**Hand-over after the customer visit: axis motor for a large desktop 3D printer**

The customer is a consumer brand that has its printers built under contract. Its users lose long prints when an axis skips a step unnoticed. It wants a two-phase stepper motor with a built-in shaft encoder. The drive is a separate box in the printer. It needs 30,000 motors a year.

**Performance**
- 3 N·m holding torque, 200 full steps a turn, 1000 encoder lines a turn.
- Up to 1000 rpm in work. The drive runs on 24 to 50 V and gives 5 A a phase.
- The belt pulls 75 N across the shaft, 5 mm from its end. Another 15 N pushes along the shaft into the motor.
- No holding is needed with the power off.

**Fit**
- 60 mm frame with a NEMA 23 face: pilot 38.1 mm across and 1.6 mm high, four 5 mm holes on a 47.14 mm square. Cap screws with 8.5 mm heads go in from the motor's side.
- Shaft 8 mm across and 25 mm long, with a flat 20 mm long that leaves 7.5 mm.
- At most 120 mm behind the mounting face. A panel stands there, so the cables must leave forward along one side, where 15 mm is free.
- At most 1.8 kg with plugs, without cable.
- The drive's sockets take a round four-pole plug for the phases and a 15-pin D-sub with 4-40 screws for the encoder, which runs on 5 V with differential signals.

**Surroundings and service**
- Dry, indoors, up to 40 °C, bolted to an aluminium plate. The case may reach 90 °C.
- Users tug at cables: each must stand a 60 N pull.
- A repair shop must be able to change a damaged cable without taking the rotor out.

# The design

## Fifty teeth and a magnet

Two phases give four states, so 200 steps need 50 rotor teeth. A plain magnet rotor would need 100 poles, each 1.1 mm wide on a 36 mm rotor. I take a hybrid: toothed iron cores on either side of ring magnets.

The load cases are:

- **Belt:** the bearing centres are 73.8 mm apart and the belt pulls 26.2 mm ahead of the front one. The front bearing carries 75 × 100 / 73.8 = 102 N, the rear one 27 N.
- **Torque:** 3 N·m through teeth, shaft, stack and flange.
- **Heat:** both phases at 5 A while holding.

## Spending the 60 mm square

| Choice | Taken | Alternative | Why it loses |
|---|---|---|---|
| Outer wall | The bare stack, clamped between two end bells | A 2 mm tube round the stack | Each side of the yoke carries half a pole's flux, so a 7.5 mm pole wants 3.75 mm. Behind the flats there is 30 − 26.1 = 3.9 mm; a tube leaves 1.9. Beside the corner hollows it is only 3.5, so saturation there must be worked out |
| Rotor, 63 mm long | Three units of core, magnet, core | One magnet between two long cores | A magnet face of 740 mm² feeds 1,074 mm² of rim on a 9.5 mm core, but 3,449 mm² on a 30.5 mm core, at under a third of the flux density |
| Encoder | Optical disc, 1000 lines | Magnetic chip at the shaft's end | A typical 0.5° error is 25 electrical degrees with 50 teeth, unless every motor is calibrated |
| Phase cable | Plug reached from behind the rear bell | Tails soldered to the coils | A new cable would mean parting the bells |

The corners are hollowed to a 4.6 mm radius round each mounting hole, so 8.5 mm screw heads pass bells and stack. The cover's corners are plain, so the screws go in sideways ahead of it.

## Torque from 5 A

Eight poles carry 17 turns each of 0.75 mm wire. Four coils in series make a phase: 11.4 m, or 0.0172 × 11.4 / 0.442 = 0.44 Ω, and about 0.47 Ω with the board's tracks.

I estimate 0.51 N·m/A. Both phases then give 0.51 × 5 × 1.41 = 3.6 N·m before the iron saturates. That margin has a price: at 1000 rpm the winding generates 0.51 × 104.7 = 53 V at its peak, more than the supply. Fourteen turns would generate 44 V but give only 3.0 N·m before saturation. I keep 17, which leaves weak torque at top speed. Whether it is enough stays open: the customer must name the torque needed at 1000 rpm, and if 17 turns can't give it, the winding must change.

The stator teeth stand 7.0° apart and the rotor's 7.2°. Summed over a pole's six teeth, this keeps 96% of the basic torque wave and cuts its fourth harmonic, the main source of detent, to 42%.

## Keeping a 0.1 mm gap

The rotor is 36 mm across in a 36.2 mm bore. The bore is honed after welding, the rotor tips are ground, and each bell has a 36.17 mm spigot that enters the bore. The bearings therefore centre on the stator's own working surface.

Under the belt the 12 mm shaft seat bows by 1,965 × 73.8² / (15.6 × 193,000 × 1,018), about 0.0035 mm.

The bearings are size 6000, rated near 4.6 kN against 102 N. A wave washer pushes the rotor forward with about 44 N, so the 15 N thrust can't move it. A picked shim takes up the stack's ±0.25 mm.

At the shaft's 8 mm step, bending is 75 × 22.1 / 50 = 33 MPa and torsion 30 MPa, together 62 MPa. The flat sees about the same. The stainless steel yields near 240 MPa, and being almost non-magnetic it doesn't short the ring magnets. The belt bends the turning shaft to and fro, so the step's sharp inner corner needs a radius and a fatigue sum before release.

Four M3 tie screws at a cautious 1.5 kN each hold 4 × 1,500 × 0.1 × 0.027 = 16 N·m by friction between bell and stack.

## Pieces and how 30,000 a year are made

| Piece | Material | Process | What it asks of the shape |
|---|---|---|---|
| Bells, cover | Aluminium A380 | Die-cast, machined, painted | 1° draft on the bells' outsides, 2° in their cores, 0.8° outside the cover |
| Stator sheets, 134 | Electrical steel M400-50A | Progressive die, eight welds a stack | Grooves that keep the beads below the sides |
| Rotor sheets, 108 and 6 end sheets | Electrical steel M400-50A | Progressive die | Dimples that lock a core; pierced in end sheets |
| Insulators, 2; hood | PA6-GF30 | Injection-moulded | Drafted sleeves and pockets |
| Coils, 8 | Enamelled copper | Needle-wound in place | An open slot mouth |
| Shaft | Stainless steel 303 | Turned, milled, ground | Bearing shoulders, one keyway |
| Disc hub | Aluminium 6061-T6 | Turned, tapped | Bore and disc seat cut in one chucking |
| Encoder bracket | PBT-GF30 | Injection-moulded | Posts cored from both ends |
| Two circuit boards | FR4 | Etched, soldered | – |
| Strain relief | EPDM | Pressed | Bore ribs that strip off the pins |

Bearings, magnets, washer, shim, screws, code disc, reader, sockets and plugs are bought.

## Reading the shaft

At radius 11 mm the lines are 2π × 11 / 1000 = 0.069 mm apart. The bracket centres on a register of the rear bell. Its nest stops the reader 1 mm before the slot's end would meet the disc. The hub slides 0.7 mm either way, to set the disc in the middle of the 1.8 mm slot.

## Two cables out of one side

A ring-shaped junction board joins the coils. Its socket stands in a window of the rear bell. The wires of both cables pass through the cover's side into a hood 11.8 mm high, where the jackets begin and leave forward.

A rubber block grips about 9.8 mm of each 6 mm jacket. A 60 N pull asks for 60 / (π × 6 × 9.8) = 0.32 MPa of friction.

## Assembly and service

1. Weld the stack, insert the insulators, wind, and solder on the junction board.
2. Slide cores and magnets onto the shaft, bond them, and press on the bearings.
3. Put shim and washer in the rear bell, then stator, rotor and front bell; tighten the tie screws.
4. Fit bracket, disc and encoder board.
5. Plug in the harness; fit cover, strain relief and hood.

The tie screws enter from the front and the cover screws from the back, in different corners. To change a cable, the repairer removes hood and cover and pulls two plugs. The rotor and encoder settings stay untouched.

## Against the brief

| Target | Verdict |
|---|---|
| NEMA 23 face, 60 mm frame, shaft | Met: pilot 38.1 × 1.6, 5 mm holes on 47.14; shaft 8 × 25, flat 20 long leaving 7.5 |
| 120 mm behind the face | Met: 109 |
| 15 mm at the cable side, cables forward | Met: 11.8 |
| 1.8 kg | Estimated 1.55 with plugs; to be weighed |
| 3 N·m | To be tested |
| 200 steps, 1000 lines | Met: 50 teeth × 4 states; 1000 lines on the disc |
| Encoder on 5 V, differential signals | Needs a line driver on the encoder board, which isn't drawn; to be tested |
| 1000 rpm on 24 to 50 V | Open, to be tested at 24 V too; against the winding's 53 V the drive must advance the phase, and little torque remains |
| 75 N and 15 N on the shaft | Bearings met: 102 N against 4.6 kN. Thrust met: at least 37 N of preload against 15 N. Shaft open until its fatigue is worked out |
| Case below 90 °C | Loss 2 × 5² × 0.47 = 23.5 W with cold copper, about 30 W when hot; about 75 °C estimated on the plate, to be tested; iron loss at 1000 rpm comes on top and must be worked out |
| 60 N cable pull | To be tested |
| Plugs to suit the drive | Right types; their fit in the drive's sockets is to be tested |
| Cable change without removing the rotor | Met |
| No holding without power | No brake fitted |
| Dry indoor use | Met; the seams have no gasket |
| 30,000 a year | Processes suit it; tooling not costed |

Weak spots that stay open:

- **Cooling needs the plate.** Standing free, even 23.5 W over 0.03 m² at 10 W/m²K means a rise of 78 K, which is too hot. The customer must tell us the plate's size.
- **Mounting holes.** An M5 screw has almost no play in a 5 mm hole, so the plate's threads must be well placed. We must ask the customer whether the holes may grow to 5.5 mm.
- **Slot insulation.** The two 33 mm sleeves leave 1 mm bare in the middle of the 67 mm stack. The wire passes 1.3 mm from the iron there. A voltage test between winding and stack must prove it.

design.py (build123d, millimetres) builds the pieces and their assembly, and ends with product, the parts list, where each made piece names the folder of its shop programs. Its other words: bodies: what moves as one, the first standing still; joins: how the copies of a body hold; joints: a tree, each at 0 in the pose drawn; flexible: thin and springy; cables: drawn only; order: each copy with the way it comes from, and how far; show: about six seconds of the product at work; stands: false if it is held, hung or bolted down; mounted: what a wall, door or bench holds; in_place: wound, tied or threaded where it sits; carries: the load of its use; yearly: how many are made in a year; spec: the ratings, loads, sizes and flows of such a product; drives: what moves each axis; tools: tool points with their payload. Part 1 of 2:

FILE: design.py
"""Closed-loop two-phase hybrid stepper motor: 60 mm frame, 3 N m, 200 steps and 1000 encoder lines a turn.

Motor pieces have their z along the shaft, toward the encoder, and their x toward the cable hood.
"""

import math

from build123d import *


# Frame
FRAME = 60
BAND = 39  # the flat of each side, between the corner reliefs
BAND_R = 2.5
RELIEF_R = 3
FRONT_L = 10
SHEET_T = 0.5
STATOR_SHEETS = 134  # nominal: each stack is gauged under the welding clamp, and sheets are added or taken off until it is within 0.25
STACK_L = STATOR_SHEETS * SHEET_T
REAR_L = 11
COVER_L = 21
REAR_Z = FRONT_L + STACK_L
COVER_Z = REAR_Z + REAR_L
DRAFT = 1
CORE_DRAFT = 2
EDGE, CAST_EDGE_R = 0.5, 1
LEAD_IN = 0.3
STOCK = 0.5  # on the faces of a die casting that are machined

# Mounting face, NEMA 23: pilot and four holes on a square
PILOT_D, PILOT_H = 38.1, 1.6
MOUNT_PITCH, MOUNT_D = 47.14, 5
FLANGE_R = 5
EAR_T = 6.5
HEAD_ROOM_R = 4.6  # bells and stack are hollowed round each hole, for the 8.5 head of an ISO 4762 M5

# Tie screws stand like a pinwheel in the corners of the bands, cover screws in the other four corners
SCREW_OUT, SCREW_ASIDE = 26.5, 16
SIDES = (0, 90, 180, 270)
M3, M3_CLEAR = 3, 3.4
M25, M25_CLEAR = 2.5, 2.9
NOTCH_R, NOTCH_DEPTH, NOTCH_FLARE, NOTCH_LIP_R = 3.2, 2.7, 18, 1.8
TIE_SCREW_L = 80
COVER_SCREW_L = 25

# Stator sheet
WELD_PITCH, WELD_W, WELD_GROOVE, BEAD_W, BEAD_SUNK = 24, 2.4, 0.45, 1.2, 0.1
POLES = 8
POLE_PITCH = 360 / POLES
ROTOR_D, AIR_GAP = 36, 0.1
BORE_D = ROTOR_D + 2 * AIR_GAP
POLE_W, YOKE, SLOT_BOTTOM = 7.5, 26.1, 27.05  # pole width, and radii of the yoke behind a pole and behind a slot
SHOE_BACK, SHOE_TIP, SHOE_W, SLOT_MOUTH = 20.4, 18.9, 12.8, 2.2  # 1.9 of iron feeds the two outer teeth, 1.2 the last
POLE_TEETH, POLE_TOOTH_PITCH, POLE_TOOTH_H = 6, 7, 0.8
TOOTH_W, TOOTH_FLANK = 0.8, 12  # tips are 0.35 of a pitch wide
INDEX_ANGLE, INDEX_D, INDEX_L, INDEX_PLAY = -POLE_PITCH / 2, 1.4, 3, 0.1  # the insulator's rib, which only every second slot has a notch for

# Insulators and coils
SLEEVE_L, SLEEVE_WALL, SLEEVE_PLAY, SLEEVE_DRAFT, SLEEVE_MOUTH = 33, 0.95, 0.03, 0.55, 3
FLANGE_T, FENCE_H, FENCE_T = 0.8, 6.2, 1.1  # the fences hold the junction board 2 above the coils
INSULATOR_IN, INSULATOR_OUT = 18.9, 26.2
PIN_D, KEY_PIN_D, PIN_AT, PIN_H = 1.4, 1.9, 27.2, 8  # wire pins: they anchor the wire for winding, then guide and key the junction board
WIRE_D, WIRE_PITCH = 0.75, 0.77  # 4 coils of 17 turns in series: 11.4 m and 0.44 ohm a phase
TURNS, LAYER_TURNS = 17, 4.5
COIL_IN, COIL_SIDE, COIL_END, COIL_R = 21.35, 5.45, 1.5, 1.2  # the first turn: radius, half width, height over the stack, bend
START_LEAD, START_ASIDE = 20.25, 2.4
LEAD_H = 7.6

# Cables
MOUTH_D, CABLE_PITCH, CABLE_H = 6.5, 9.5, 6
CABLE_D = 6
MOTOR_CORE_D, SIGNAL_CORE_D = 1.7, 1

# Junction board and the motor lead's socket
JUNCTION_T, JUNCTION_BORE = 1, 37.8
JUNCTION_Z = REAR_Z + FENCE_H
LEAD_HOLE, PIN_PLAY = 1.1, 0.2
TERMINAL_X, TERMINAL_PITCH, TERMINAL_HOLE, TAIL_OUT = 22.7, 2.5, 1.2, 0.8  # the tails are clipped so far under the board, 1.2 clear of the coil
HEADER_W, HEADER_H, HEADER_WALL, HEADER_FLOOR, HEADER_PEG_AT, HEADER_PEG_HOLE = 5.94, 8.4, 0.5, 2, 2.59, 1.3
SHROUD_W, SHROUD_OUT, SHROUD_BAR, MATED_H = 5.2, 5.85, 6, 14
LATCH_W, LATCH_AT, LATCH_T, LATCH_BARB = 3, 4.6, 0.8, 0.5

# Rotor
ROTOR_TEETH, ROTOR_TOOTH_H = 50, 1.1
UNITS, CORE_SHEETS = 3, 19  # each unit is core, magnet, core; the cores are stacked to height and sorted into sets within 0.3
DIMPLES, DIMPLE_AT, DIMPLE_D, DIMPLE_H = 5, 12.5, 1.5, 0.25  # interlock a core's sheets
MAGNET_D, MAGNET_BORE, MAGNET_T = 33, 12.1, 2
SEAT_D, BOND_GAP = 12, 0.04
KEY_W, KEY_PLAY, KEY_AT, KEYWAY_AT = 3, 0.02, 5.3, 5.15  # each sheet's tab and the shaft's keyway, from the axis
STOP_D, STOP_L = 14, 1.5  # the collar that the first core is pushed against
SPIGOT_D, SPIGOT_H = BORE_D - 0.03, 1.2  # centres each bell in the stator's bore
CORE_L = CORE_SHEETS * SHEET_T
UNIT_L = 2 * CORE_L + MAGNET_T
ROTOR_L = UNITS * UNIT_L
ROTOR_Z = FRONT_L + SPIGOT_H + 0.5
SEAT_SPARE = 1.3  # the seat runs on behind the cores, so that their length doesn't move the rear bearing

# Bearings 6000, 10 x 26 x 8, shielded, clearance C3
BEARING_BORE, BEARING_D, BEARING_W, INNER_RING_D = 10, 26, 8, 15.1
BALL_D, BALL_PATH = 4.76, 18
FRONT_BEARING_Z = ROTOR_Z - STOP_L - BEARING_W
REAR_BEARING_Z = ROTOR_Z + ROTOR_L + SEAT_SPARE
JOURNAL_D = BEARING_BORE + 0.004  # the middle of k5, +0.001 to +0.007
WAVE_OUT, WAVE_IN, WAVE_T, WAVE_FREE, WAVE_FITTED = 25.4, 19, 0.3, 1.4, 0.8  # 44 N of preload; the rotor can give 0.5 against it
SHIM_D, SHIM_T = 25.8, 0.5  # DIN 988, picked from 0.1 to 1.2 to suit each stack, so that the preload stays within 37 to 52 N

# Shaft
SHAFT_D, SHAFT_OUT = 8, 25
FLAT_L, FLAT_ACROSS = 20, 7.5
TAIL_D = 6

# Insides of the bells
RECESS, RECESS_R, RECESS_FILLET = 26.7, 3, 1.2  # the octagon that takes the coil ends
FRONT_RECESS, REAR_RECESS = 8.3, 9
NOTCH_BOSS_R, NOTCH_BOSS_H = NOTCH_R + 1.2, NOTCH_DEPTH + 1  # the wall behind each tie screw's notch; it ends clear of the insulator's fence
BOSS_D = 36.8
RING_RELIEF_D, RING_RELIEF = 20, 0.5  # clears the bearing's inner ring
FRONT_HOLE_D, REAR_HOLE_D = 8.6, 11
REAR_SEAT = REAR_BEARING_Z + BEARING_W + WAVE_FITTED + SHIM_T - REAR_Z
PAD_D, PAD_H, REGISTER_D, REGISTER_H = 38, 1, 24, 0.9  # carry and centre the encoder bracket
WIRE_WAY_PLAY, WIRE_WAY_R = 0.45, 1  # round the motor lead's socket
LUG_AT, LUG_D, LUG_H = 24, 3, 0.9  # centre the cover

# Encoder
BRACKET_Z = COVER_Z + PAD_H
BRACKET_T, BRACKET_SCREW_AT, BRACKET_SCREW_ANGLE, BRACKET_SCREW_L, BRACKET_THREAD = 2, 15.8, 45, 6, 5
POST_AT, POST_D, POST_H, POST_HOLE = 18, 5, 14, 1.85
CHEEK_W, CHEEK_T, CHEEK_H, RIB_T = 8, 1.8, 15.2, 1.2  # guide the board as its reader slides over the disc
REGISTER_PLAY, CRUSH_RIBS, CRUSH_RIB_D, CRUSH = 0.1, 6, 1.2, 0.02  # the ribs centre the bracket on the bell's register without play
NEST_L, NEST_T, NEST_H, NEST_STOP, NEST_MOUTH = 8.5, 1.5, 4, 1.2, 7  # the nest that stops and squares the reader, 1 before its slot would meet the disc
HUB_Z, HUB_D, HUB_L, HUB_NOSE_D, HUB_NOSE_L = 91, 15, 5.5, 10, 1
HUB_TRAVEL = 0.7  # the hub slides so far either way, to set the disc in the middle of the reader
SET_SCREW_Z, SET_SCREW_L = 2.8, 4
DISC_D, DISC_T = 25.4, 0.18
DISC_Z = HUB_Z + HUB_L
READER_IN, READER_OUT, READER_W, READER_H, READER_SLOT = 8.5, 19, 12, 10, 1.8
READER_PIN_AT, READER_PIN_PITCH, READER_PIN_HOLE = 17, 2.54, 0.9
READER_PEG_AT, READER_PEG_PITCH, READER_PEG_D, READER_PEG_HOLE = 10.5, 8, 2, 2.05  # hold the reader square on the board for soldering
BOARD_Z = BRACKET_Z + POST_H
BOARD_D, BOARD_W, BOARD_EDGE, BOARD_T, BOARD_HOLE = 46, 43, 14, 1.6, 2.7  # the holes are wide, so that the nest alone places the reader
BOARD_SCREW_D, BOARD_SCREW_L = 2.2, 9.5
SOCKET_WAYS, SOCKET_PITCH, SOCKET_HOLE = 6, 2, 0.75  # JST PH
SOCKET_BACK, SOCKET_FRONT, SOCKET_W, SOCKET_H, PLUG_OUT = 1.35, 6.25, 13.9, 4.8, 2
SOCKET_X = BOARD_EDGE - SOCKET_FRONT

# Cover
COVER_DRAFT = 0.8
COVER_WALL, COVER_BOSS_R, ROOM_DRAFT = 2, 4.6, 1.3
POCKET_R, POCKET_DEPTH, POCKET_LIP_R = 3.1, 3.5, 1.2
HOOD_SEAT, HOOD_WALL_X = 0.5, 24.3  # the hood's side is milled flat and thickened for its screws
WINDOW_W, WINDOW_L = 18, COVER_L - COVER_WALL

# Hood
HOOD_W, HOOD_H, HOOD_L = 33, 11.8, REAR_L + COVER_L
HOOD_TOP_W, HOOD_SIDE_H, HOOD_BACK_H, HOOD_SLANT = 16, 9, 5, 6
HOOD_WALL = 2
HOOD_SCREW_X, HOOD_SCREW_Y, HOOD_SCREW_L = (20, 26), 12, 8
HOOD_FLOOR, HOOD_POCKET_R = 2.5, 2.7
CHAMBER_L, CHANNEL_W = HOOD_SCREW_X[0] - HOOD_POCKET_R - HOOD_WALL, 15.4
GRIP_W, GRIP_BORE, GRIP_SQUEEZE = 27, 5.2, 0.9
GRIP_RIBS, GRIP_RIB_D, GRIP_RIB_W = (10.4, 11.8), 4.6, 1.2

# D-sub plug, shell size E with 4-40 jack screws
DSUB_FLANGE, DSUB_FLANGE_T = (34, 15.8), 3.3
DSUB_BODY, DSUB_BODY_L, DSUB_NECK_L, DSUB_L = (19.5, DSUB_FLANGE[1]), 33, 39, 50
DSUB_BARREL_D, DSUB_BARREL_L, DSUB_SCREW_PITCH = 8.6, 23.5, 25
DSUB_SHELL, DSUB_SHELL_L, DSUB_SHELL_T, DSUB_SUNK = (17.8, 9.2), 6, 0.45, 3
JACK_D, JACK_OUT, KNOB_D, KNOB_L = 2.85, 4.8, 7.6, 17

# Round plug, shell size 13
NOSE_D, NOSE_L, BARREL_L = 16.8, 6, 19
RING_D, RING_L, RING_RIBS, RING_RIB_D = 26, 13, 8, 28
NECK_D, SHELL_Z, COLLAR_D, COLLAR_L = 21.6, 18, 22.4, 13
CLAMP_Z, CLAMP_L, CLAMP_D, CLAMP_SPAN, CLAMP_SCREW_PITCH = 47, 7, 13, 27, 21
CONTACT_D, CONTACT_PITCH = 2.6, 5.4

ON_FLOOR = (Align.CENTER, Align.CENTER, Align.MIN)
HANGING = (Align.CENTER, Align.CENTER, Align.MAX)


def tan(degrees):
    return math.tan(math.radians(degrees))


def turned(point, degrees):
    return tuple(Vector(*point).rotate(Axis.Z, degrees))[:2]


TIE_SCREWS = [turned((SCREW_OUT, SCREW_ASIDE), side) for side in SIDES]
COVER_SCREWS = [turned((SCREW_OUT, -SCREW_ASIDE), side) for side in SIDES]
BRACKET_SCREWS = [turned((BRACKET_SCREW_AT, 0), BRACKET_SCREW_ANGLE + side) for side in (0, 180)]
POSTS = [(0, POST_AT), (0, -POST_AT)]
HOOD_SCREWS = [(x, side * HOOD_SCREW_Y) for x in HOOD_SCREW_X for side in (-1, 1)]
POLE_ANGLES = [k * POLE_PITCH for k in range(POLES)]
SLOT_ANGLES = [angle + POLE_PITCH / 2 for angle in POLE_ANGLES]
PINS = [(turned((PIN_AT, 0), angle), angle, KEY_PIN_D if angle == INDEX_ANGLE % 360 else PIN_D) for angle in SLOT_ANGLES]
HEADER_AT = (TERMINAL_X, CABLE_PITCH / 2)
HEADER_PEG = (TERMINAL_X, HEADER_AT[1] - HEADER_PEG_AT)
TERMINALS = {name: (HEADER_AT[0] + across * TERMINAL_PITCH / 2, HEADER_AT[1] + along * TERMINAL_PITCH / 2)
             for name, across, along in (("A+", -1, -1), ("A-", 1, 1), ("B+", 1, -1), ("B-", -1, 1))}
DIMPLE_PLACES = [turned((DIMPLE_AT, 0), k * 360 / DIMPLES) for k in range(DIMPLES)]
READER_PEGS = [(-READER_PEG_AT, side * READER_PEG_PITCH / 2) for side in (-1, 1)]
CONTACTS = list(GridLocations(CONTACT_PITCH, CONTACT_PITCH, 2, 2))
READER_PINS = [(-READER_PIN_AT, (k - 1.5) * READER_PIN_PITCH) for k in range(4)]
SOCKET_PINS = [(SOCKET_X, CABLE_PITCH / 2 + (k - (SOCKET_WAYS - 1) / 2) * SOCKET_PITCH) for k in range(SOCKET_WAYS)]


# Outlines that several pieces share

def body_outline(inset=0, hollowed=True):
    """The square with its four corner reliefs, which are hollowed round the mounting holes or plain."""
    with BuildSketch() as outline:
        Rectangle(FRAME - 2 * inset, BAND - 2 * inset)
        Rectangle(BAND - 2 * inset, FRAME - 2 * inset)
        if hollowed:
            Rectangle(MOUNT_PITCH, MOUNT_PITCH)
            with GridLocations(MOUNT_PITCH, MOUNT_PITCH, 2, 2):
                Circle(HEAD_ROOM_R + inset, mode=Mode.SUBTRACT)
        fillet([v for v in outline.vertices() if max(abs(v.X), abs(v.Y)) < FRAME / 2 - BAND_R], RELIEF_R + inset)
        corners = [v for v in outline.vertices() if max(abs(v.X), abs(v.Y)) > FRAME / 2 - inset - 0.1]
        fillet(corners, max(BAND_R - inset, 1.5))
    return outline.sketch


def octagon(apothem, corner=0):
    with BuildSketch() as outline:
        RegularPolygon(apothem, POLES, major_radius=False, rotation=POLE_PITCH / 2)
        if corner:
            fillet(outline.vertices(), corner)
    return outline.sketch


def slot_outline(inset=0):
    """A winding slot along x, without its mouth."""
    half_pitch = POLE_PITCH / 2
    shoe_slope = (SHOE_BACK - SHOE_TIP) / ((SHOE_W - POLE_W) / 2)
    apex = (SHOE_BACK + shoe_slope * POLE_W / 2) / (1 + shoe_slope * tan(half_pitch))
    root, heel = turned((YOKE, POLE_W / 2), -half_pitch), turned((SHOE_BACK, POLE_W / 2), -half_pitch)
    corner = (SLOT_BOTTOM, root[1] + (SLOT_BOTTOM - root[0]) / tan(half_pitch))
    side = [heel, root, corner]
    with BuildSketch() as outline:
        Polygon((apex / math.cos(math.radians(half_pitch)), 0), *side, *[(x, -y) for x, y in reversed(side)], align=None)
        if inset:
            offset(amount=-inset, kind=Kind.INTERSECTION)
    return outline.sketch


def tooth_gap(radius, pitch, depth):
    """Corners of the gap between two tapered teeth, along x. A negative depth goes toward the axis."""
    mouth = (radius * math.radians(pitch) - TOOTH_W) / 2
    lead = -math.copysign(0.3, depth)
    flank = [(radius + lead, mouth + abs(lead) * tan(TOOTH_FLANK)), (radius + depth, mouth - abs(depth) * tan(TOOTH_FLANK))]
    corners = [(x, -y) for x, y in flank] + flank[::-1]
    return corners if depth > 0 else corners[::-1]


POLE_GAPS = [pole + (k - (POLE_TEETH - 2) / 2) * POLE_TOOTH_PITCH for pole in POLE_ANGLES for k in range(POLE_TEETH - 1)]


def stator_outline():
    """The sheet's rim. Each of the eight weld seams is a bead in a shallow groove."""
    rim = FRAME / 2
    with BuildSketch() as seam:
        with BuildLine():
            groove = ThreePointArc((rim, WELD_W / 2), (rim - WELD_GROOVE * 0.7, WELD_W * 0.39), (rim - WELD_GROOVE, BEAD_W / 2))
            mirror(groove, Plane.XZ)
            ThreePointArc((rim - WELD_GROOVE, BEAD_W / 2), (rim - BEAD_SUNK, 0), (rim - WELD_GROOVE, -BEAD_W / 2))
            Polyline((rim, WELD_W / 2), (rim + 1, 0), (rim, -WELD_W / 2))
        make_face()
    with BuildSketch() as outline:
        add(body_outline())
        with PolarLocations(0, len(SIDES)), GridLocations(0, WELD_PITCH, 1, 2):
            add(seam.sketch, mode=Mode.SUBTRACT)
    return outline.sketch


def drafted(outline, amount, angle, z=0):
    """The outline extruded from height z; its walls lean inward by the angle on the way."""
    with BuildPart() as prism:
        extrude(Plane.XY.offset(z) * outline, amount, dir=(0, 0, 1))
        walls = [face for face in prism.faces() if abs(face.normal_at().Z) < 0.1]
        draft(walls, Plane.XY.offset(z), angle if amount > 0 else -angle)
    return prism.part


def ring_of(*profile):
    """A solid turned about z from (diameter, z) corners."""
    with BuildPart() as ring:
        with BuildSketch(Plane.XZ):
            Polygon(*[(d / 2, z) for d, z in profile], align=None)
        revolve(axis=Axis.Z)
    return ring.part


def screw_recesses(outline, floor, face, lip):
    """What the die leaves free for a screw's head on each of the four sides: drafted from its floor, with a rounded lip at the face."""
    with BuildPart() as recess:
        add(drafted(outline, face - floor, -2 * CORE_DRAFT, floor))
        with BuildSketch(Plane.XY.offset(face)):
            with Locations(outline.bounding_box().center()):
                Rectangle(FRAME / 3, FRAME / 3)
        extrude(amount=math.copysign(1, face - floor))
        fillet([edge for plate in recess.faces() for wire in plate.inner_wires() for edge in wire.edges()], lip)
    with BuildPart() as recesses:
        with PolarLocations(0, len(SIDES)):
            add(recess.part)
    return recesses.part


def coil_recess(depth, stock):
    """The drafted room for the coil ends, from a bell's mating face at z = 0 into it."""
    with BuildPart() as recess:
        grown = stock * tan(CORE_DRAFT)
        add(drafted(octagon(RECESS + grown, RECESS_R + grown), depth + stock, CORE_DRAFT, -stock))
        with Locations((0, 0, -stock)):
            Cone(BOSS_D / 2 - grown, BOSS_D / 2 + depth * tan(CORE_DRAFT), depth + stock, align=ON_FLOOR, mode=Mode.SUBTRACT)
        fillet(recess.edges().group_by(Axis.Z)[-1], RECESS_FILLET)
    return recess.part


def spigot():
    """Stands out of a bell's mating face at z = 0."""
    return ring_of((0, 0), (0, -SPIGOT_H), (SPIGOT_D - 2 * LEAD_IN, -SPIGOT_H), (SPIGOT_D, LEAD_IN - SPIGOT_H), (SPIGOT_D, 0))


def bearing_pocket_profile(depth, hole_d, through):
    """(diameter, z) from the spigot's face inward: lead-in, H7 seat, relief, shaft hole."""
    return [(BEARING_D + 2 * LEAD_IN, -SPIGOT_H), (BEARING_D, LEAD_IN - SPIGOT_H), (BEARING_D, depth), (RING_RELIEF_D, depth),
            (RING_RELIEF_D, depth + RING_RELIEF), (hole_d, depth + RING_RELIEF), (hole_d, through)]


def bearing_pocket(depth, hole_d, through):
    return ring_of((0, -SPIGOT_H), *bearing_pocket_profile(depth, hole_d, through), (0, through))


# Bells

FRONT_INSIDE = Location((0, 0, FRONT_L), (180, 0, 0))
FRONT_SEAT = FRONT_L - FRONT_BEARING_Z


def tie_notches():
    """Flared seats for the tie screws' heads, open to the sides, with rounded lips."""
    apex = SCREW_OUT - NOTCH_R / math.sin(math.radians(NOTCH_FLARE))
    mouth = FRAME / 2 + 2
    half = (mouth - apex) * tan(NOTCH_FLARE)
    with BuildSketch() as outline:
        Polygon((apex, SCREW_ASIDE), (mouth, SCREW_ASIDE - half), (mouth, SCREW_ASIDE + half), align=None)
        fillet(outline.vertices().sort_by(Axis.X)[0], NOTCH_R)
    return screw_recesses(outline.sketch, NOTCH_DEPTH, -STOCK, NOTCH_LIP_R)


def front_bell_skin(stock=0):
    with BuildSketch() as flange:
        RectangleRounded(FRAME, FRAME, FLANGE_R)
    with BuildPart() as skin:
        add(drafted(flange.sketch, EAR_T - EDGE, DRAFT, EDGE))
        fillet(skin.edges().group_by(Axis.Z)[-1], EDGE)
        add(drafted(body_outline(), FRONT_L + stock - EDGE, DRAFT, EDGE))
        add(drafted(flange.sketch, -EDGE - stock, 35, EDGE))
    return skin.part


def front_recess(stock):
    """The room for the coil ends, less a rounded boss behind each tie screw's notch."""
    with BuildPart() as boss:
        Cone(NOTCH_BOSS_R + NOTCH_BOSS_H * tan(CORE_DRAFT), NOTCH_BOSS_R, NOTCH_BOSS_H, align=ON_FLOOR)
        fillet(boss.edges().group_by(Axis.Z)[-1], RECESS_FILLET)
    with BuildPart() as recess:
        add(FRONT_INSIDE * coil_recess(FRONT_RECESS, stock))
        with Locations(*TIE_SCREWS):
            add(boss.part, mode=Mode.SUBTRACT)
    return recess.part


def front_bell_body(stock=0):
    """The die-cast form, with so much stock on both end faces."""
    with BuildPart() as body:
        add(front_bell_skin(stock))
        add(tie_notches(), mode=Mode.SUBTRACT)
        add(front_recess(stock), mode=Mode.SUBTRACT)
    return body.part


def make_front_bell():
    with BuildPart() as bell:
        add(front_bell_body())
        Cylinder(PILOT_D / 2, PILOT_H, align=HANGING)
        chamfer(bell.edges().group_by(Axis.Z)[0], LEAD_IN)
        add(FRONT_INSIDE * spigot())
        add(FRONT_INSIDE * bearing_pocket(FRONT_SEAT, FRONT_HOLE_D, FRONT_L + PILOT_H), mode=Mode.SUBTRACT)
        with GridLocations(MOUNT_PITCH, MOUNT_PITCH, 2, 2):
            Hole(MOUNT_D / 2)
        with Locations(*TIE_SCREWS):
            Hole(M3_CLEAR / 2)
    return bell.part


def wire_way():
    """The window in the rear bell's back that the motor lead's socket stands in."""
    with BuildSketch() as way:
        with Locations((HEADER_AT[0], HEADER_AT[1] + HEADER_W / 2 + WIRE_WAY_PLAY)):
            RectangleRounded(HEADER_W + 2 * WIRE_WAY_PLAY, HEADER_W / 2 + SHROUD_OUT + 2 * WIRE_WAY_PLAY, WIRE_WAY_R, align=(Align.CENTER, Align.MAX))
    start = REAR_RECESS - RECESS_FILLET
    return drafted(way.sketch, REAR_L - start, -CORE_DRAFT, start)


def rear_bell_body(stock=0):
    """The die-cast form, with so much stock on the mating face."""
    with BuildPart() as body:
        add(drafted(body_outline(-stock * tan(DRAFT)), REAR_L + stock, DRAFT, -stock))
        fillet(body.edges().group_by(Axis.Z)[-1], CAST_EDGE_R)
        with Locations((0, 0, REAR_L)), PolarLocations(LUG_AT, len(SIDES), start_angle=45):
            Cone(LUG_D / 2, LUG_D / 2 - LEAD_IN, LUG_H, align=ON_FLOOR)
        add(coil_recess(REAR_RECESS, stock), mode=Mode.SUBTRACT)
        add(wire_way(), mode=Mode.SUBTRACT)
    return body.part


ENCODER_FACE = [(0, REAR_L + PAD_H + REGISTER_H), (REGISTER_D - 2 * LEAD_IN, REAR_L + PAD_H + REGISTER_H),
                (REGISTER_D, REAR_L + PAD_H + REGISTER_H - LEAD_IN), (REGISTER_D, REAR_L + PAD_H), (PAD_D - 0.5, REAR_L + PAD_H), (PAD_D, REAR_L)]


def make_rear_bell():
    with BuildPart() as bell:
        add(rear_bell_body())
        add(spigot())
        add(ring_of(*ENCODER_FACE, (0, REAR_L)))
        add(bearing_pocket(REAR_SEAT, REAR_HOLE_D, REAR_L + PAD_H + REGISTER_H), mode=Mode.SUBTRACT)
        with Locations(*TIE_SCREWS, *COVER_SCREWS):
            Hole(M3 / 2)
        with Locations(Plane.XY.offset(REAR_L + PAD_H)), Locations(*BRACKET_SCREWS):
            Cylinder(M25 / 2, BRACKET_THREAD, align=HANGING, mode=Mode.SUBTRACT)
            Cylinder((M25 - 0.45) / 2, BRACKET_THREAD + 1.5, align=HANGING, mode=Mode.SUBTRACT)
    return bell.part


# Stator

def slot_punch(angle):
    """The winding slot at that angle with its mouth; every second one has the notch for the insulator's rib."""
    with BuildSketch() as slot:
        add(slot_outline())
        with Locations((BORE_D / 2 + 1, 0)):
            Rectangle(4, SLOT_MOUTH)
        if (angle - INDEX_ANGLE) % 90 == 0:
            with Locations((SLOT_BOTTOM, 0)):
                Circle(INDEX_D / 2 + INDEX_PLAY)
    return Rot(Z=angle) * slot.sketch


def make_stator_sheet():
    slots = [slot_punch(angle) for angle in SLOT_ANGLES]
    with BuildPart() as sheet:
        with BuildSketch():
            add(stator_outline())
            Circle(BORE_D / 2, mode=Mode.SUBTRACT)
            with Locations(*TIE_SCREWS):
                Circle(M3_CLEAR / 2, mode=Mode.SUBTRACT)
            add(slots, mode=Mode.SUBTRACT)
            with Locations(*[Rot(Z=angle) for angle in POLE_GAPS]):
                Polygon(*tooth_gap(BORE_D / 2, POLE_TOOTH_PITCH, POLE_TOOTH_H), align=None, mode=Mode.SUBTRACT)
        extrude(amount=SHEET_T)
    return sheet.part


def sleeve_room():
    """What the mould's core leaves free in one slot: the room for the wire and the needle's way in."""
    rise = FENCE_H * tan(SLEEVE_DRAFT)
    with BuildPart() as room:
        add(drafted(slot_outline(SLEEVE_PLAY + SLEEVE_WALL - FLANGE_T * tan(SLEEVE_DRAFT)), -SLEEVE_L - FLANGE_T, SLEEVE_DRAFT, FLANGE_T))
        with BuildSketch(mode=Mode.PRIVATE) as mouth:
            with Locations((SHOE_BACK + 0.5, 0)):
                Rectangle(5, SLEEVE_MOUTH + 2 * rise)
        add(drafted(mouth.sketch, -SLEEVE_L - FENCE_H, SLEEVE_DRAFT, FENCE_H))
    return room.part


def insulator_blank():
    """Flange, fences, pins, rib and eight solid sleeves; z = 0 lies on the stack's end."""
    with BuildPart() as blank:
        add(drafted(octagon(INSULATOR_OUT), FENCE_H, SLEEVE_DRAFT))
        with BuildPart(mode=Mode.SUBTRACT):
            add(drafted(octagon(INSULATOR_OUT - FENCE_T), FENCE_H, -SLEEVE_DRAFT, FLANGE_T))
            with Locations((0, 0, FLANGE_T)):
                Cone(INSULATOR_IN + FENCE_T, INSULATOR_IN + FENCE_T - FENCE_H * tan(SLEEVE_DRAFT), FENCE_H, align=ON_FLOOR, mode=Mode.SUBTRACT)
        Cone(INSULATOR_IN, INSULATOR_IN + FENCE_H * tan(SLEEVE_DRAFT), FENCE_H, align=ON_FLOOR, mode=Mode.SUBTRACT)
        for spot, _, d in PINS:
            top = d - 2 * PIN_H * tan(SLEEVE_DRAFT)
            with Locations(spot):
                add(ring_of((0, FLANGE_T), (d, FLANGE_T), (top, PIN_H - 2 * LEAD_IN), (top - 2 * LEAD_IN, PIN_H), (0, PIN_H)))
        with Locations(turned((SLOT_BOTTOM, 0), INDEX_ANGLE)):
            Cone(INDEX_D / 2 - INDEX_L * tan(CORE_DRAFT), INDEX_D / 2, INDEX_L, align=HANGING)
        sleeve = drafted(slot_outline(SLEEVE_PLAY), -SLEEVE_L, SLEEVE_DRAFT)
        with PolarLocations(0, POLES, start_angle=SLOT_ANGLES[0]):
            add(sleeve)
    return blank.part


def make_insulator():
    blank, room = insulator_blank(), sleeve_room()
    with BuildPart() as insulator:
        add(blank)
        with PolarLocations(0, POLES, start_angle=SLOT_ANGLES[0]):
            add(room, mode=Mode.SUBTRACT)
    return insulator.part


def coil_legs():
    """The wire's straight legs as (start, end), round the pole on +x; z = 0 is the stack's middle. A quarter bend joins each to the next.
    The wire moves a quarter pitch along the pole in each bend, and turns back with each layer. The top layer has fewer turns, spread over the same width."""
    lead, end, passes = STACK_L / 2 + LEAD_H, STACK_L / 2 + COIL_END, round(2 * LAYER_TURNS)
    straight, flat = end - COIL_R, COIL_SIDE - COIL_R
    top, top_gaps = divmod(2 * TURNS - 1, passes)
    middle = START_LEAD + WIRE_PITCH / 2
    legs = [((START_LEAD, -START_ASIDE, lead), (START_LEAD, -START_ASIDE, end + COIL_R)), ((middle, COIL_R - START_ASIDE, end), (middle, flat, end))]
    radius = COIL_IN
    for n in range(2 * TURNS):
        layer, way = n // passes, 1 - 2 * (n % 2)
        built = layer * WIRE_PITCH
        side, over = way * (COIL_SIDE + built), -way * (end + built)
        if n == 2 * TURNS - 1:
            legs.append(((radius, side, way * straight), (radius, side, lead)))
            break
        legs.append(((radius, side, way * straight), (radius, side, -way * straight)))
        shift = WIRE_PITCH / 4 * ((passes - 1) / top_gaps if layer == top else 1)
        radius += shift * (-1) ** layer
        next_layer = (n + 1) // passes
        legs.append(((radius, way * flat, over), (radius, -way * (flat + (next_layer - layer) * WIRE_PITCH), over)))
        radius += shift * (-1) ** next_layer
        if n + 1 == top * passes:  # the top layer begins further in, clear of the slot's bottom
            radius -= WIRE_PITCH / 4
    return [(Vector(start), Vector(finish)) for start, finish in legs]


COIL_START, COIL_FINISH = [tuple(coil_legs()[k][0])[:2] for k in (0, -1)]


def make_coil():
    legs = coil_legs()
    with BuildPart() as coil:
        with BuildLine() as wire:
            for (start, end), (following, finish) in zip(legs, legs[1:]):
                before, after, step = (end - start).normalized(), (finish - following).normalized(), following - end
                angles = [math.radians(angle) for angle in range(0, 91, 15)]
                helix = [end + (before * math.sin(a) + after * (1 - math.cos(a))) * abs(step.Z) + (step.X * 2 * a / math.pi, 0, 0) for a in angles]
                Line(start, end)
                Spline(*helix, tangents=(before, after))
            Line(*legs[-1])
        with BuildSketch(Plane(legs[0][0], z_dir=(0, 0, -1))):
            Circle(WIRE_D / 2)
        sweep(path=wire.line)
    return coil.part


def make_junction_board():
    with BuildPart() as board:
        with BuildSketch():
            add(octagon(INSULATOR_OUT))
            Circle(JUNCTION_BORE / 2, mode=Mode.SUBTRACT)
            for _, angle, d in PINS:
                with PolarLocations(PIN_AT + 2, 1, start_angle=angle):
                    SlotCenterToCenter(4, d + PIN_PLAY, mode=Mode.SUBTRACT)
        extrude(amount=JUNCTION_T)
        with PolarLocations(0, POLES), Locations(COIL_START, COIL_FINISH):
            Hole(LEAD_HOLE / 2)
        with Locations(*TERMINALS.values()):
            Hole(TERMINAL_HOLE / 2)
        with Locations(HEADER_PEG):
            Hole(HEADER_PEG_HOLE / 2)
    return board.part


def header_nose(play=0):
    """What the socket takes of the plug: a square with one corner cut off as a key."""
    with BuildSketch() as nose:
        Rectangle(HEADER_W - 2 * (HEADER_WALL + play), HEADER_W - 2 * (HEADER_WALL + play))
        chamfer(nose.vertices().sort_by(Axis((0, 0, 0), (1, 1, 0)))[-1], 0.8)
    return nose.sketch


def make_motor_socket():
    """Stands on the junction board at z = 0; the plug's latch hooks under the bar of its shroud."""
    with BuildPart() as socket:
        Box(HEADER_W, HEADER_W, HEADER_H, align=ON_FLOOR)
        Box(SHROUD_W, SHROUD_OUT, HEADER_H, align=(Align.CENTER, Align.MAX, Align.MIN))
        extrude(Plane.XY.offset(HEADER_FLOOR) * header_nose(), HEADER_H, mode=Mode.SUBTRACT)
        with BuildSketch(Plane.YZ):
            Polygon((-HEADER_W / 2, HEADER_FLOOR), (-HEADER_W / 2, HEADER_H), (-LATCH_AT - 0.1, HEADER_H), (-LATCH_AT - 0.1, SHROUD_BAR),
                    (-SHROUD_OUT, SHROUD_BAR), (-SHROUD_OUT, HEADER_FLOOR), align=None)
        extrude(amount=LATCH_W / 2 + 0.2, both=True, mode=Mode.SUBTRACT)
        with GridLocations(TERMINAL_PITCH, TERMINAL_PITCH, 2, 2), Locations((0, 0, -JUNCTION_T - TAIL_OUT)):
            Box(0.7, 0.7, HEADER_H, align=ON_FLOOR)
        with Locations((0, -HEADER_PEG_AT)):
            Cylinder(HEADER_PEG_HOLE / 2 - 0.05, JUNCTION_T, align=HANGING)
    return socket.part


def make_motor_plug():
    """Drawn in its socket, from the same origin."""
    inside, hook = LATCH_T - LATCH_AT, SHROUD_BAR - 0.1
    with BuildPart() as plug:
        extrude(Plane.XY.offset(HEADER_FLOOR) * header_nose(0.05), HEADER_H - HEADER_FLOOR)
        with Locations((0, 0, HEADER_H)):
            Box(HEADER_W, HEADER_W, MATED_H - HEADER_H, align=ON_FLOOR)
        with BuildSketch(Plane.YZ):
            Polygon((0, MATED_H), (-LATCH_AT, MATED_H), (-LATCH_AT, hook), (-LATCH_AT - LATCH_BARB, hook), (-LATCH_AT, hook - 3 * LATCH_BARB),
                    (inside, hook - 3 * LATCH_BARB), (inside, MATED_H - 1), (0, MATED_H - 1), align=None)
        extrude(amount=LATCH_W / 2, both=True)
        with GridLocations(TERMINAL_PITCH, TERMINAL_PITCH, 2, 2):
            Box(0.7, 0.7, HEADER_H, align=ON_FLOOR, mode=Mode.SUBTRACT)
            with Locations((0, 0, MATED_H)):
                Box(2, 2, 4, align=HANGING, mode=Mode.SUBTRACT)
    return plug.part


# Rotor

def toothed_sheet():
    """The tab on +x stands a quarter of a pitch beside a tooth, so a core that is turned over about it is offset by half a tooth."""
    with BuildPart() as sheet:
        with BuildSketch():
            Circle(ROTOR_D / 2)
            Circle(SEAT_D / 2, mode=Mode.SUBTRACT)
            with Locations((KEY_AT, 0)):
                RectangleRounded(KEY_W, KEY_W - KEY_PLAY, SHEET_T / 2, align=(Align.MIN, Align.CENTER))
            with PolarLocations(0, ROTOR_TEETH, start_angle=90 / ROTOR_TEETH):
                Polygon(*tooth_gap(ROTOR_D / 2, 360 / ROTOR_TEETH, -ROTOR_TOOTH_H), align=None, mode=Mode.SUBTRACT)
        extrude(amount=SHEET_T)
    return sheet.part


def make_rotor_sheet():
    """Each half-sheared dimple is a pit below, and above a peg that sticks in the next sheet."""
    blank = toothed_sheet()
    with BuildPart() as sheet:
        add(blank)
        with Locations(*DIMPLE_PLACES):
            Cylinder(DIMPLE_D / 2, DIMPLE_H, align=ON_FLOOR, mode=Mode.SUBTRACT)
            with Locations((0, 0, SHEET_T)):
                Cylinder(DIMPLE_D / 2, DIMPLE_H, align=ON_FLOOR)
    return sheet.part


def make_rotor_end_sheet():
    """Pierced for the last pegs, so that both faces of a core are flat."""
    blank = toothed_sheet()
    with BuildPart() as sheet:
        add(blank)
        with Locations(*DIMPLE_PLACES):
            Hole(DIMPLE_D / 2)
    return sheet.part


def washer(outside, bore, thickness):
    with BuildPart() as ring:
        Cylinder(outside / 2, thickness, align=ON_FLOOR)
        Hole(bore / 2)
    return ring.part


def make_magnet():
    return washer(MAGNET_D, MAGNET_BORE, MAGNET_T)


def make_bearing_shim():
    return washer(SHIM_D, WAVE_IN, SHIM_T)


TAIL_Z, SHAFT_END = HUB_Z - HUB_TRAVEL, DISC_Z + HUB_NOSE_L
# (diameter, from, to): output, front journal, collar, seat of the cores, rear journal, tail for the encoder
SHAFT_STEPS = [(SHAFT_D - 0.006, -SHAFT_OUT, FRONT_BEARING_Z - 0.1), (JOURNAL_D, FRONT_BEARING_Z - 0.1, ROTOR_Z - STOP_L), (STOP_D, ROTOR_Z - STOP_L, ROTOR_Z),
               (SEAT_D - BOND_GAP, ROTOR_Z, REAR_BEARING_Z), (JOURNAL_D, REAR_BEARING_Z, TAIL_Z), (TAIL_D - 0.02, TAIL_Z, SHAFT_END)]


def make_shaft():
    with BuildPart() as shaft:
        for d, start, end in SHAFT_STEPS:
            with BuildPart(Plane.XY.offset(start)) as step:
                Cylinder(d / 2, end - start, align=ON_FLOOR)
                front, rear = step.edges().filter_by(GeomType.CIRCLE).sort_by(Axis.Z)
                chamfer([edge for edge, free in ((front, start < ROTOR_Z), (rear, end > ROTOR_Z)) if free], LEAD_IN)
        with Locations((0, SHAFT_D / 2 - FLAT_ACROSS, -SHAFT_OUT)):
            Box(SHAFT_D, SHAFT_D, FLAT_L, align=(Align.CENTER, Align.MAX, Align.MIN), mode=Mode.SUBTRACT)
        with Locations((0, -KEYWAY_AT)):  # the keyway runs right through collar and seat
            Box(KEY_W, STOP_D, SHAFT_END, align=(Align.CENTER, Align.MAX, Align.MIN), mode=Mode.SUBTRACT)
    return shaft.part


def make_inner_ring():
    with BuildPart() as ring:
        add(washer(INNER_RING_D, BEARING_BORE, BEARING_W))
        with Locations((0, 0, BEARING_W / 2)):
            Torus(BALL_PATH / 2, BALL_D / 2 + 0.02, mode=Mode.SUBTRACT)
    return ring.part


def make_outer_ring():
    """With its row of balls and two shields."""
    with BuildPart() as ring:
        add(washer(BEARING_D, INNER_RING_D + 0.2, BEARING_W))
        chamfer(ring.edges().filter_by(GeomType.CIRCLE).group_by(SortBy.RADIUS)[-1], LEAD_IN)
        with Locations(Plane.XY, Plane.XY.offset(BEARING_W)):
            Cylinder(BEARING_D / 2 - 2, 0.8, mode=Mode.SUBTRACT)
        with Locations((0, 0, BEARING_W / 2)):
            Cylinder((BALL_PATH + BALL_D) / 2 - 0.7, BALL_D + 0.6, mode=Mode.SUBTRACT)
            Torus(BALL_PATH / 2, BALL_D / 2)
    return ring.part


def make_wave_washer():
    """Three waves, drawn as fitted and 0.05 into the bearing and the shim."""
    height, span = WAVE_FITTED + 0.1 - WAVE_T, 36
    with BuildPart() as spring:
        for half in (0, 1):
            for k in range(half * span // 2, (half + 1) * span // 2 + 1):
                angle = k * 360 / span
                with BuildSketch(Plane.XZ.rotated((0, 0, angle))):
                    with Locations(((WAVE_OUT + WAVE_IN) / 4, WAVE_FITTED / 2 + height / 2 * math.cos(math.radians(3 * angle)))):
                        Rectangle((WAVE_OUT - WAVE_IN) / 2, WAVE_T)
            loft()
    return spring.part


# Encoder

def make_disc_hub():
    with BuildPart() as hub:
        Cylinder(HUB_D / 2, HUB_L, align=ON_FLOOR)
        Cylinder(HUB_NOSE_D / 2 - 0.02, HUB_L + HUB_NOSE_L, align=ON_FLOOR)
        Hole(TAIL_D / 2)
        ends = hub.edges().filter_by(GeomType.CIRCLE).group_by(Axis.Z)
        chamfer([*ends[0], ends[-1].sort_by(SortBy.RADIUS)[-1]], LEAD_IN)
        with Locations(Plane.YZ), Locations((0, SET_SCREW_Z)):
            Cylinder(M3 / 2, HUB_D, align=HANGING, mode=Mode.SUBTRACT)
    return hub.part


def make_code_disc():
    return washer(DISC_D, HUB_NOSE_D, DISC_T)


def reader_nest():
    """Two walls beside the reader and a stop before each; the draft leaves 0.02 of play at the reader's foot."""
    with BuildSketch() as nest:
        with Locations((NEST_STOP - READER_IN, 0)):
            RectangleRounded(NEST_L + NEST_STOP, READER_W + 2 * NEST_T, 0.5, align=(Align.MAX, Align.CENTER))
        with Locations((-READER_IN, 0)):
            Rectangle(READER_OUT, READER_W, align=(Align.MAX, Align.CENTER), mode=Mode.SUBTRACT)
        Rectangle(PAD_D, NEST_MOUTH, mode=Mode.SUBTRACT)
        chamfer([v for v in nest.vertices().group_by(Axis.X)[0] if abs(v.Y) < (READER_W + NEST_T) / 2], EDGE)
    return [drafted(face, NEST_H, SLEEVE_DRAFT, BRACKET_T) for face in nest.faces()]


def make_encoder_bracket():
    guide, nest = BOARD_W / 2 + 0.3, reader_nest()
    with BuildPart() as bracket:
        with BuildSketch() as base:
            Circle(PAD_D / 2)
            Rectangle(CHEEK_W + 2, 2 * (guide + CHEEK_T) + 1)
            Circle(REGISTER_D / 2 + REGISTER_PLAY, mode=Mode.SUBTRACT)
            with PolarLocations((REGISTER_D + CRUSH_RIB_D) / 2 - CRUSH, CRUSH_RIBS):
                Circle(CRUSH_RIB_D / 2)
            with Locations(*BRACKET_SCREWS):
                Circle(M25_CLEAR / 2, mode=Mode.SUBTRACT)
        extrude(amount=BRACKET_T)
        add(nest)
        with BuildSketch(Plane.XY.offset(BRACKET_T)):
            with GridLocations(0, 2 * guide + CHEEK_T - 0.3, 1, 2):
                RectangleRounded(CHEEK_W, CHEEK_T, 0.5)
        extrude(amount=CHEEK_H - BRACKET_T, taper=SLEEVE_DRAFT)
        with BuildSketch(Plane.XY.offset(BRACKET_T)):
            with Locations(*POSTS):
                Circle(POST_D / 2)
            with GridLocations(0, POST_AT + guide + 2, 1, 2):
                Rectangle(RIB_T + 0.3, guide - POST_AT - 0.6)
        extrude(amount=POST_H - BRACKET_T, taper=SLEEVE_DRAFT)
        with Locations(*POSTS):
            Cone(POST_HOLE / 2 + 0.3, POST_HOLE / 2 + 0.2, POST_H / 2, align=ON_FLOOR, mode=Mode.SUBTRACT)
            with Locations((0, 0, POST_H)):
                Cone(POST_HOLE / 2 - 0.07, POST_HOLE / 2, POST_H / 2, align=HANGING, mode=Mode.SUBTRACT)
    return bracket.part


def make_encoder_board():
    """Its parts stand on +z, which faces the motor."""
    with BuildPart() as board:
        with BuildSketch():
            Circle(BOARD_D / 2)
            with Locations((BOARD_EDGE, 0)):
                Rectangle(BOARD_D, BOARD_W, align=(Align.MAX, Align.CENTER), mode=Mode.INTERSECT)
        extrude(amount=BOARD_T)
        for places, d in ((POSTS, BOARD_HOLE), (READER_PINS, READER_PIN_HOLE), (READER_PEGS, READER_PEG_HOLE), (SOCKET_PINS, SOCKET_HOLE)):
            with Locations(*places):
                Hole(d / 2)
    return board.part


def make_reader():
    """A fork with the lamp in one arm and the photodiodes in the other; z = 0 lies on the board."""
    with BuildPart() as reader:
        with Locations((-(READER_IN + READER_OUT) / 2, 0)):
            Box(READER_OUT - READER_IN, READER_W, READER_H, align=ON_FLOOR)
        fillet(reader.edges().filter_by(Axis.Z), 1)
        with Locations((0, 0, BOARD_Z - DISC_Z - DISC_T / 2)):
            Box(DISC_D + 2, DISC_D, READER_SLOT, mode=Mode.SUBTRACT)
        with Locations(*READER_PINS):
            Box(0.5, 0.5, BOARD_T + 1.2, align=HANGING)
        with Locations(*READER_PEGS):
            Cylinder(READER_PEG_D / 2, BOARD_T, align=HANGING)
    return reader.part


def make_lead_socket():
    with BuildPart() as socket:
        with Locations((BOARD_EDGE, CABLE_PITCH / 2)):
            Box(SOCKET_BACK + SOCKET_FRONT, SOCKET_W, SOCKET_H, align=(Align.MAX, Align.CENTER, Align.MIN))
        with Locations((BOARD_EDGE, CABLE_PITCH / 2, 0.6)):
            Box(4.9, SOCKET_W - 1, SOCKET_H - 1.2, align=(Align.MAX, Align.CENTER, Align.MIN), mode=Mode.SUBTRACT)
            Box(4.9, 7, SOCKET_H, align=(Align.MAX, Align.CENTER, Align.MIN), mode=Mode.SUBTRACT)  # keyway
        with Locations(*SOCKET_PINS):
            Box(0.5, 0.5, BOARD_T + 1.6, align=HANGING)
    return socket.part


def make_lead_plug():
    with BuildPart() as plug:
        with Locations((BOARD_EDGE + PLUG_OUT, CABLE_PITCH / 2, 0.6)):
            Box(4.9 + PLUG_OUT, SOCKET_W - 1, SOCKET_H - 1.2, align=(Align.MAX, Align.CENTER, Align.MIN))
            Box(4.9 + PLUG_OUT, 6.9, SOCKET_H - 0.6, align=(Align.MAX, Align.CENTER, Align.MIN))  # key
        with Locations(*[(BOARD_EDGE + PLUG_OUT, y, SOCKET_H / 2) for _, y in SOCKET_PINS]):
            Box(6, 1.4, 1.8, mode=Mode.SUBTRACT)
    return plug.part


# Cover and hood

def cover_room():
    """The cover's inside, round the screw bosses."""
    wall, relief = FRAME / 2 - COVER_WALL, BAND / 2 - COVER_WALL
    boss_out, boss_aside = SCREW_OUT - COVER_BOSS_R, COVER_BOSS_R - SCREW_ASIDE
    plain_side = [((boss_out, -relief), 1.5), ((boss_out, boss_aside), 4.2), ((wall, boss_aside), 1.5), ((wall, relief), 1.5), ((relief, relief), 2.5)]
    hood_side = [((relief + 3.8, -relief), 1.5), ((HOOD_WALL_X, boss_aside + 2), 3), ((HOOD_WALL_X, relief), 1.5), ((relief, relief), 2.5)]
    corners = [(turned(point, side), radius) for side in SIDES for point, radius in (plain_side if side else hood_side)]
    with BuildSketch() as mouth:
        Polygon(*[point for point, _ in corners], align=None)
        for point, radius in corners:
            fillet(mouth.vertices().sort_by_distance(point)[0], radius)
    with BuildPart() as room:
        add(drafted(mouth.sketch, COVER_L - COVER_WALL, ROOM_DRAFT))
        fillet(room.edges().group_by(Axis.Z)[-1], 0.8)
    return room.part


def cover_window():
    """The way from the cover into the hood, open to the rim."""
    with BuildPart() as window:
        with BuildSketch(Plane.YZ.offset(HOOD_WALL_X - 2)) as opening:
            Trapezoid(WINDOW_W, WINDOW_L, 90 - CORE_DRAFT, align=(Align.CENTER, Align.MIN))
            fillet(opening.vertices().group_by(Axis.Y)[-1], 2)
        extrude(amount=10)
    return window.part


def cover_skin():
    outline = body_outline(hollowed=False)
    with BuildPart() as skin:
        add(drafted(outline, COVER_L - EDGE, COVER_DRAFT, EDGE))
        fillet(skin.edges().group_by(Axis.Z)[-1], CAST_EDGE_R)
        add(drafted(outline, -EDGE, 35, EDGE))
    return skin.part


def cover_pockets():
    """The recesses for the cover screws' heads."""
    with BuildSketch() as outline:
        with Locations((SCREW_OUT - POCKET_R, POCKET_R - SCREW_ASIDE)):
            RectangleRounded(4 * POCKET_R, 4 * POCKET_R, POCKET_R, align=(Align.MIN, Align.MAX))
    return screw_recesses(outline.sketch, COVER_L - POCKET_DEPTH, COVER_L + 0.05, POCKET_LIP_R)


def cover_screw_holes():
    with BuildPart() as holes:
        with Locations(*COVER_SCREWS):
            Cone(M3_CLEAR / 2 + 0.2, M3_CLEAR / 2 - 0.05, COVER_L - POCKET_DEPTH, align=ON_FLOOR)
    return holes.part

def cover_body():
    """The die-cast form."""
    skin, room, window, pockets, holes = cover_skin(), cover_room(), cover_window(), cover_pockets(), cover_screw_holes()
    with BuildPart() as body:
        add(skin)
        add([room, window], mode=Mode.SUBTRACT)
        add(pockets, mode=Mode.SUBTRACT)
        add(holes, mode=Mode.SUBTRACT)
    return body.part


def make_cover():
    seat = Plane.YZ.offset(FRAME / 2 - HOOD_SEAT)
    with BuildPart() as cover:
        add(cover_body())
        split(bisect_by=seat, keep=Keep.BOTTOM)
        with Locations(seat), Locations(*[(y, x - REAR_L) for x, y in HOOD_SCREWS]):
            Cylinder(M25 / 2, HOOD_SCREW_L + 0.5, align=HANGING, mode=Mode.SUBTRACT)
    return cover.part


def hood_form(wall=0):
    """The hood's faceted solid, or with a wall the room in it. x runs back from its front foot, z out from the motor's side."""
    half, slant = HOOD_W / 2, HOOD_SLANT / HOOD_H
    with BuildPart() as form:
        with BuildSketch(mode=Mode.PRIVATE) as plan:
            Polygon((-5, -half), (HOOD_L, -half), (HOOD_L, half), (-5, half), align=None)
            if wall:
                offset(amount=-wall, kind=Kind.INTERSECTION)
        add(drafted(plan.sketch, HOOD_H + HOOD_SEAT, DRAFT, -HOOD_SEAT))
        with BuildSketch(Plane.XZ):
            Polygon((-5 * slant, -5), (HOOD_L + 5, -5), (HOOD_L + 5, HOOD_BACK_H - 5 * (HOOD_H - HOOD_BACK_H) / HOOD_SLANT), (HOOD_L - HOOD_SLANT, HOOD_H), (HOOD_SLANT, HOOD_H), align=None)
            if wall:
                offset(amount=-wall, kind=Kind.INTERSECTION)
        extrude(amount=HOOD_W, both=True, mode=Mode.INTERSECT)
        with BuildSketch(Plane.YZ):
            eave = HOOD_SIDE_H - 5 * (HOOD_H - HOOD_SIDE_H) / (half - HOOD_TOP_W / 2)
            Polygon((-half - 5, -5), (half + 5, -5), (half + 5, eave), (HOOD_TOP_W / 2, HOOD_H), (-HOOD_TOP_W / 2, HOOD_H), (-half - 5, eave), align=None)
            if wall:
                offset(amount=-wall, kind=Kind.INTERSECTION)
        extrude(amount=2 * HOOD_L, both=True, mode=Mode.INTERSECT)
    return form.part


def hood_room():
    """A chamber for the strain relief, and a channel between the screw pockets."""
    form = hood_form(HOOD_WALL)
    with BuildPart() as room:
        add(form)
        with BuildSketch(mode=Mode.PRIVATE) as sides:
            with Locations((CHAMBER_L, 0)), GridLocations(0, CHANNEL_W + HOOD_W, 1, 2):
                RectangleRounded(HOOD_L, HOOD_W, HOOD_POCKET_R, align=(Align.MIN, Align.CENTER))
        add([drafted(face, HOOD_H, -DRAFT, -HOOD_SEAT) for face in sides.faces()], mode=Mode.SUBTRACT)
    return room.part


def cable_bores(d, length):
    with BuildPart() as bores:
        with BuildSketch(Plane.YZ):
            with Locations((0, CABLE_H)), GridLocations(CABLE_PITCH, 0, 2, 1):
                Circle(d / 2)
        extrude(amount=length)
    return bores.part


def make_hood():
    form, room, mouths = hood_form(), hood_room(), cable_bores(MOUTH_D, HOOD_SLANT + HOOD_WALL)
    with BuildPart() as hood:
        add(form)
        add(room, mode=Mode.SUBTRACT)
        with Locations((REAR_L + 0.1, 0)):  # the front spans the rear bell
            Box(HOOD_L, 2 * HOOD_W, 2 * HOOD_SEAT, align=(Align.MAX, Align.CENTER, Align.MAX), mode=Mode.SUBTRACT)
        with BuildSketch(mode=Mode.PRIVATE) as pockets:
            with Locations((sum(HOOD_SCREW_X) / 2, 0)), GridLocations(0, 2 * HOOD_SCREW_Y, 1, 2):
                SlotCenterToCenter(HOOD_SCREW_X[1] - HOOD_SCREW_X[0], 2 * HOOD_POCKET_R)
        add([drafted(face, HOOD_H, -DRAFT, HOOD_FLOOR) for face in pockets.faces()], mode=Mode.SUBTRACT)
        with Locations(*HOOD_SCREWS):
            Hole(M25_CLEAR / 2)
        add(mouths, mode=Mode.SUBTRACT)
    return hood.part


def ribbed_bores():
    """Both cable ways of the strain relief, along x."""
    flanks = ((GRIP_BORE, -1 / 2), (GRIP_RIB_D, -1 / 6), (GRIP_RIB_D, 1 / 6), (GRIP_BORE, 1 / 2))
    bore = ring_of((0, 0), (GRIP_BORE, 0), *[(d, x + part * GRIP_RIB_W) for x in GRIP_RIBS for d, part in flanks], (GRIP_BORE, CHAMBER_L), (0, CHAMBER_L))
    with BuildPart() as bores:
        with Locations(Plane.YZ), Locations((0, CABLE_H)), GridLocations(CABLE_PITCH, 0, 2, 1):
            add(bore)
    return bores.part


def make_strain_relief():
    """Drawn free: the hood's roof squeezes it until it fills the chamber, and presses its ribs into both jackets."""
    bores, roof = ribbed_bores(), HOOD_H - HOOD_WALL + GRIP_SQUEEZE
    front = HOOD_WALL * math.hypot(1, HOOD_SLANT / HOOD_H)
    eave = roof - (HOOD_H - HOOD_SIDE_H) * (GRIP_W - CHANNEL_W) / (HOOD_W - HOOD_TOP_W)
    with BuildPart() as relief:
        with BuildSketch(Plane.XZ):
            Polygon((front - 0.2 * HOOD_SLANT / HOOD_H, -0.2), (CHAMBER_L - 0.2, -0.2), (CHAMBER_L - 0.2, roof), (front + roof * HOOD_SLANT / HOOD_H, roof), align=None)
        extrude(amount=GRIP_W / 2, both=True)
        with BuildSketch(Plane.YZ):
            Polygon((-GRIP_W / 2, -1), (GRIP_W / 2, -1), (GRIP_W / 2, eave), (CHANNEL_W / 2, roof), (-CHANNEL_W / 2, roof), (-GRIP_W / 2, eave), align=None)
        extrude(amount=CHAMBER_L, mode=Mode.INTERSECT)
        add(bores, mode=Mode.SUBTRACT)
    return relief.part


# Plugs; z points out of the mating face

def d_shape(inset=0):
    with BuildSketch() as shape:
        Trapezoid(DSUB_SHELL[0] + 0.9 - 2.4 * inset, DSUB_SHELL[1] - 2 * inset, 80, rotation=180)
        fillet(shape.vertices(), 2.6 - inset)
    return shape.sketch


def make_dsub_hood():
    with BuildPart() as hood:
        with BuildSketch() as flange:
            Rectangle(*DSUB_FLANGE)
            Circle(DSUB_FLANGE[0] / 2 + 0.6, mode=Mode.INTERSECT)
        extrude(amount=-DSUB_FLANGE_T)
        fillet(hood.edges().filter_by(Axis.Z), 1)
        fillet(hood.edges().group_by(Axis.Z)[-1], EDGE)
        with BuildSketch(Plane.XY.offset(-DSUB_FLANGE_T)):
            SlotCenterToCenter(DSUB_SCREW_PITCH, DSUB_BARREL_D)
        extrude(amount=DSUB_FLANGE_T - DSUB_BARREL_L)
        with BuildSketch(Plane.XY.offset(-DSUB_FLANGE_T)):
            RectangleRounded(*DSUB_BODY, 1.5)
        extrude(amount=DSUB_FLANGE_T - DSUB_BODY_L)
        with BuildSketch(Plane.XY.offset(-DSUB_BODY_L)):
            RectangleRounded(*DSUB_BODY, 1.5)
        with BuildSketch(Plane.XY.offset(-DSUB_NECK_L)):
            RectangleRounded(12, 12, 3)
        loft()
        with Locations((0, 0, -DSUB_NECK_L)):
            Cone(4.2, 5.4, DSUB_L - DSUB_NECK_L, align=HANGING)
        for face in (Plane.XZ.offset(DSUB_BODY[1] / 2), Plane.XZ.offset(-DSUB_BODY[1] / 2)):
            with BuildSketch(face):
                with Locations((0, -9.5)):
                    Rectangle(13, 10)  # label field
                with Locations((0, -23)), GridLocations(0, 2, 1, 7):
                    SlotOverall(13, 0.9)  # grip ribs
            extrude(amount=0.5, both=True, mode=Mode.SUBTRACT)
        extrude(d_shape(), -DSUB_SUNK, mode=Mode.SUBTRACT)
        with Locations((0, 0, -DSUB_BARREL_L)), GridLocations(DSUB_SCREW_PITCH, 0, 2, 1):
            Hole(JACK_D / 2 + 0.1)
            Cylinder(KNOB_D / 2 + 0.2, KNOB_L, align=HANGING, mode=Mode.SUBTRACT)
        with Locations((0, 0, -DSUB_SUNK)):
            Cylinder(CABLE_D / 2, DSUB_L, align=HANGING, mode=Mode.SUBTRACT)
    return hood.part


def make_dsub_shell():
    with BuildPart() as shell:
        extrude(Plane.XY.offset(-DSUB_SUNK) * d_shape(), DSUB_SUNK + DSUB_SHELL_L)
        extrude(d_shape(DSUB_SHELL_T), DSUB_SHELL_L, mode=Mode.SUBTRACT)
        with Locations((0.57, 1.98), (-0.57, 0), (0.57, -1.98)), GridLocations(2.29, 0, 5, 1):
            Cylinder(0.38, DSUB_SHELL_L - 1, align=ON_FLOOR)
    return shell.part


def make_dsub_screw():
    with BuildPart() as screw:
        with Locations((0, 0, JACK_OUT)):
            Cylinder(JACK_D / 2, JACK_OUT + DSUB_BARREL_L + KNOB_L / 2, align=HANGING)
        chamfer(screw.edges().group_by(Axis.Z)[-1], 0.4)
    return screw.part


def make_dsub_knob():
    with BuildPart() as knob:
        with BuildSketch():
            Circle(KNOB_D / 2)
            with PolarLocations(KNOB_D / 2, 16):
                Rectangle(0.7, 0.7, rotation=45, mode=Mode.SUBTRACT)
        extrude(amount=-KNOB_L)
        Cylinder(JACK_D / 2, KNOB_L / 2, align=HANGING, mode=Mode.SUBTRACT)
    return knob.part
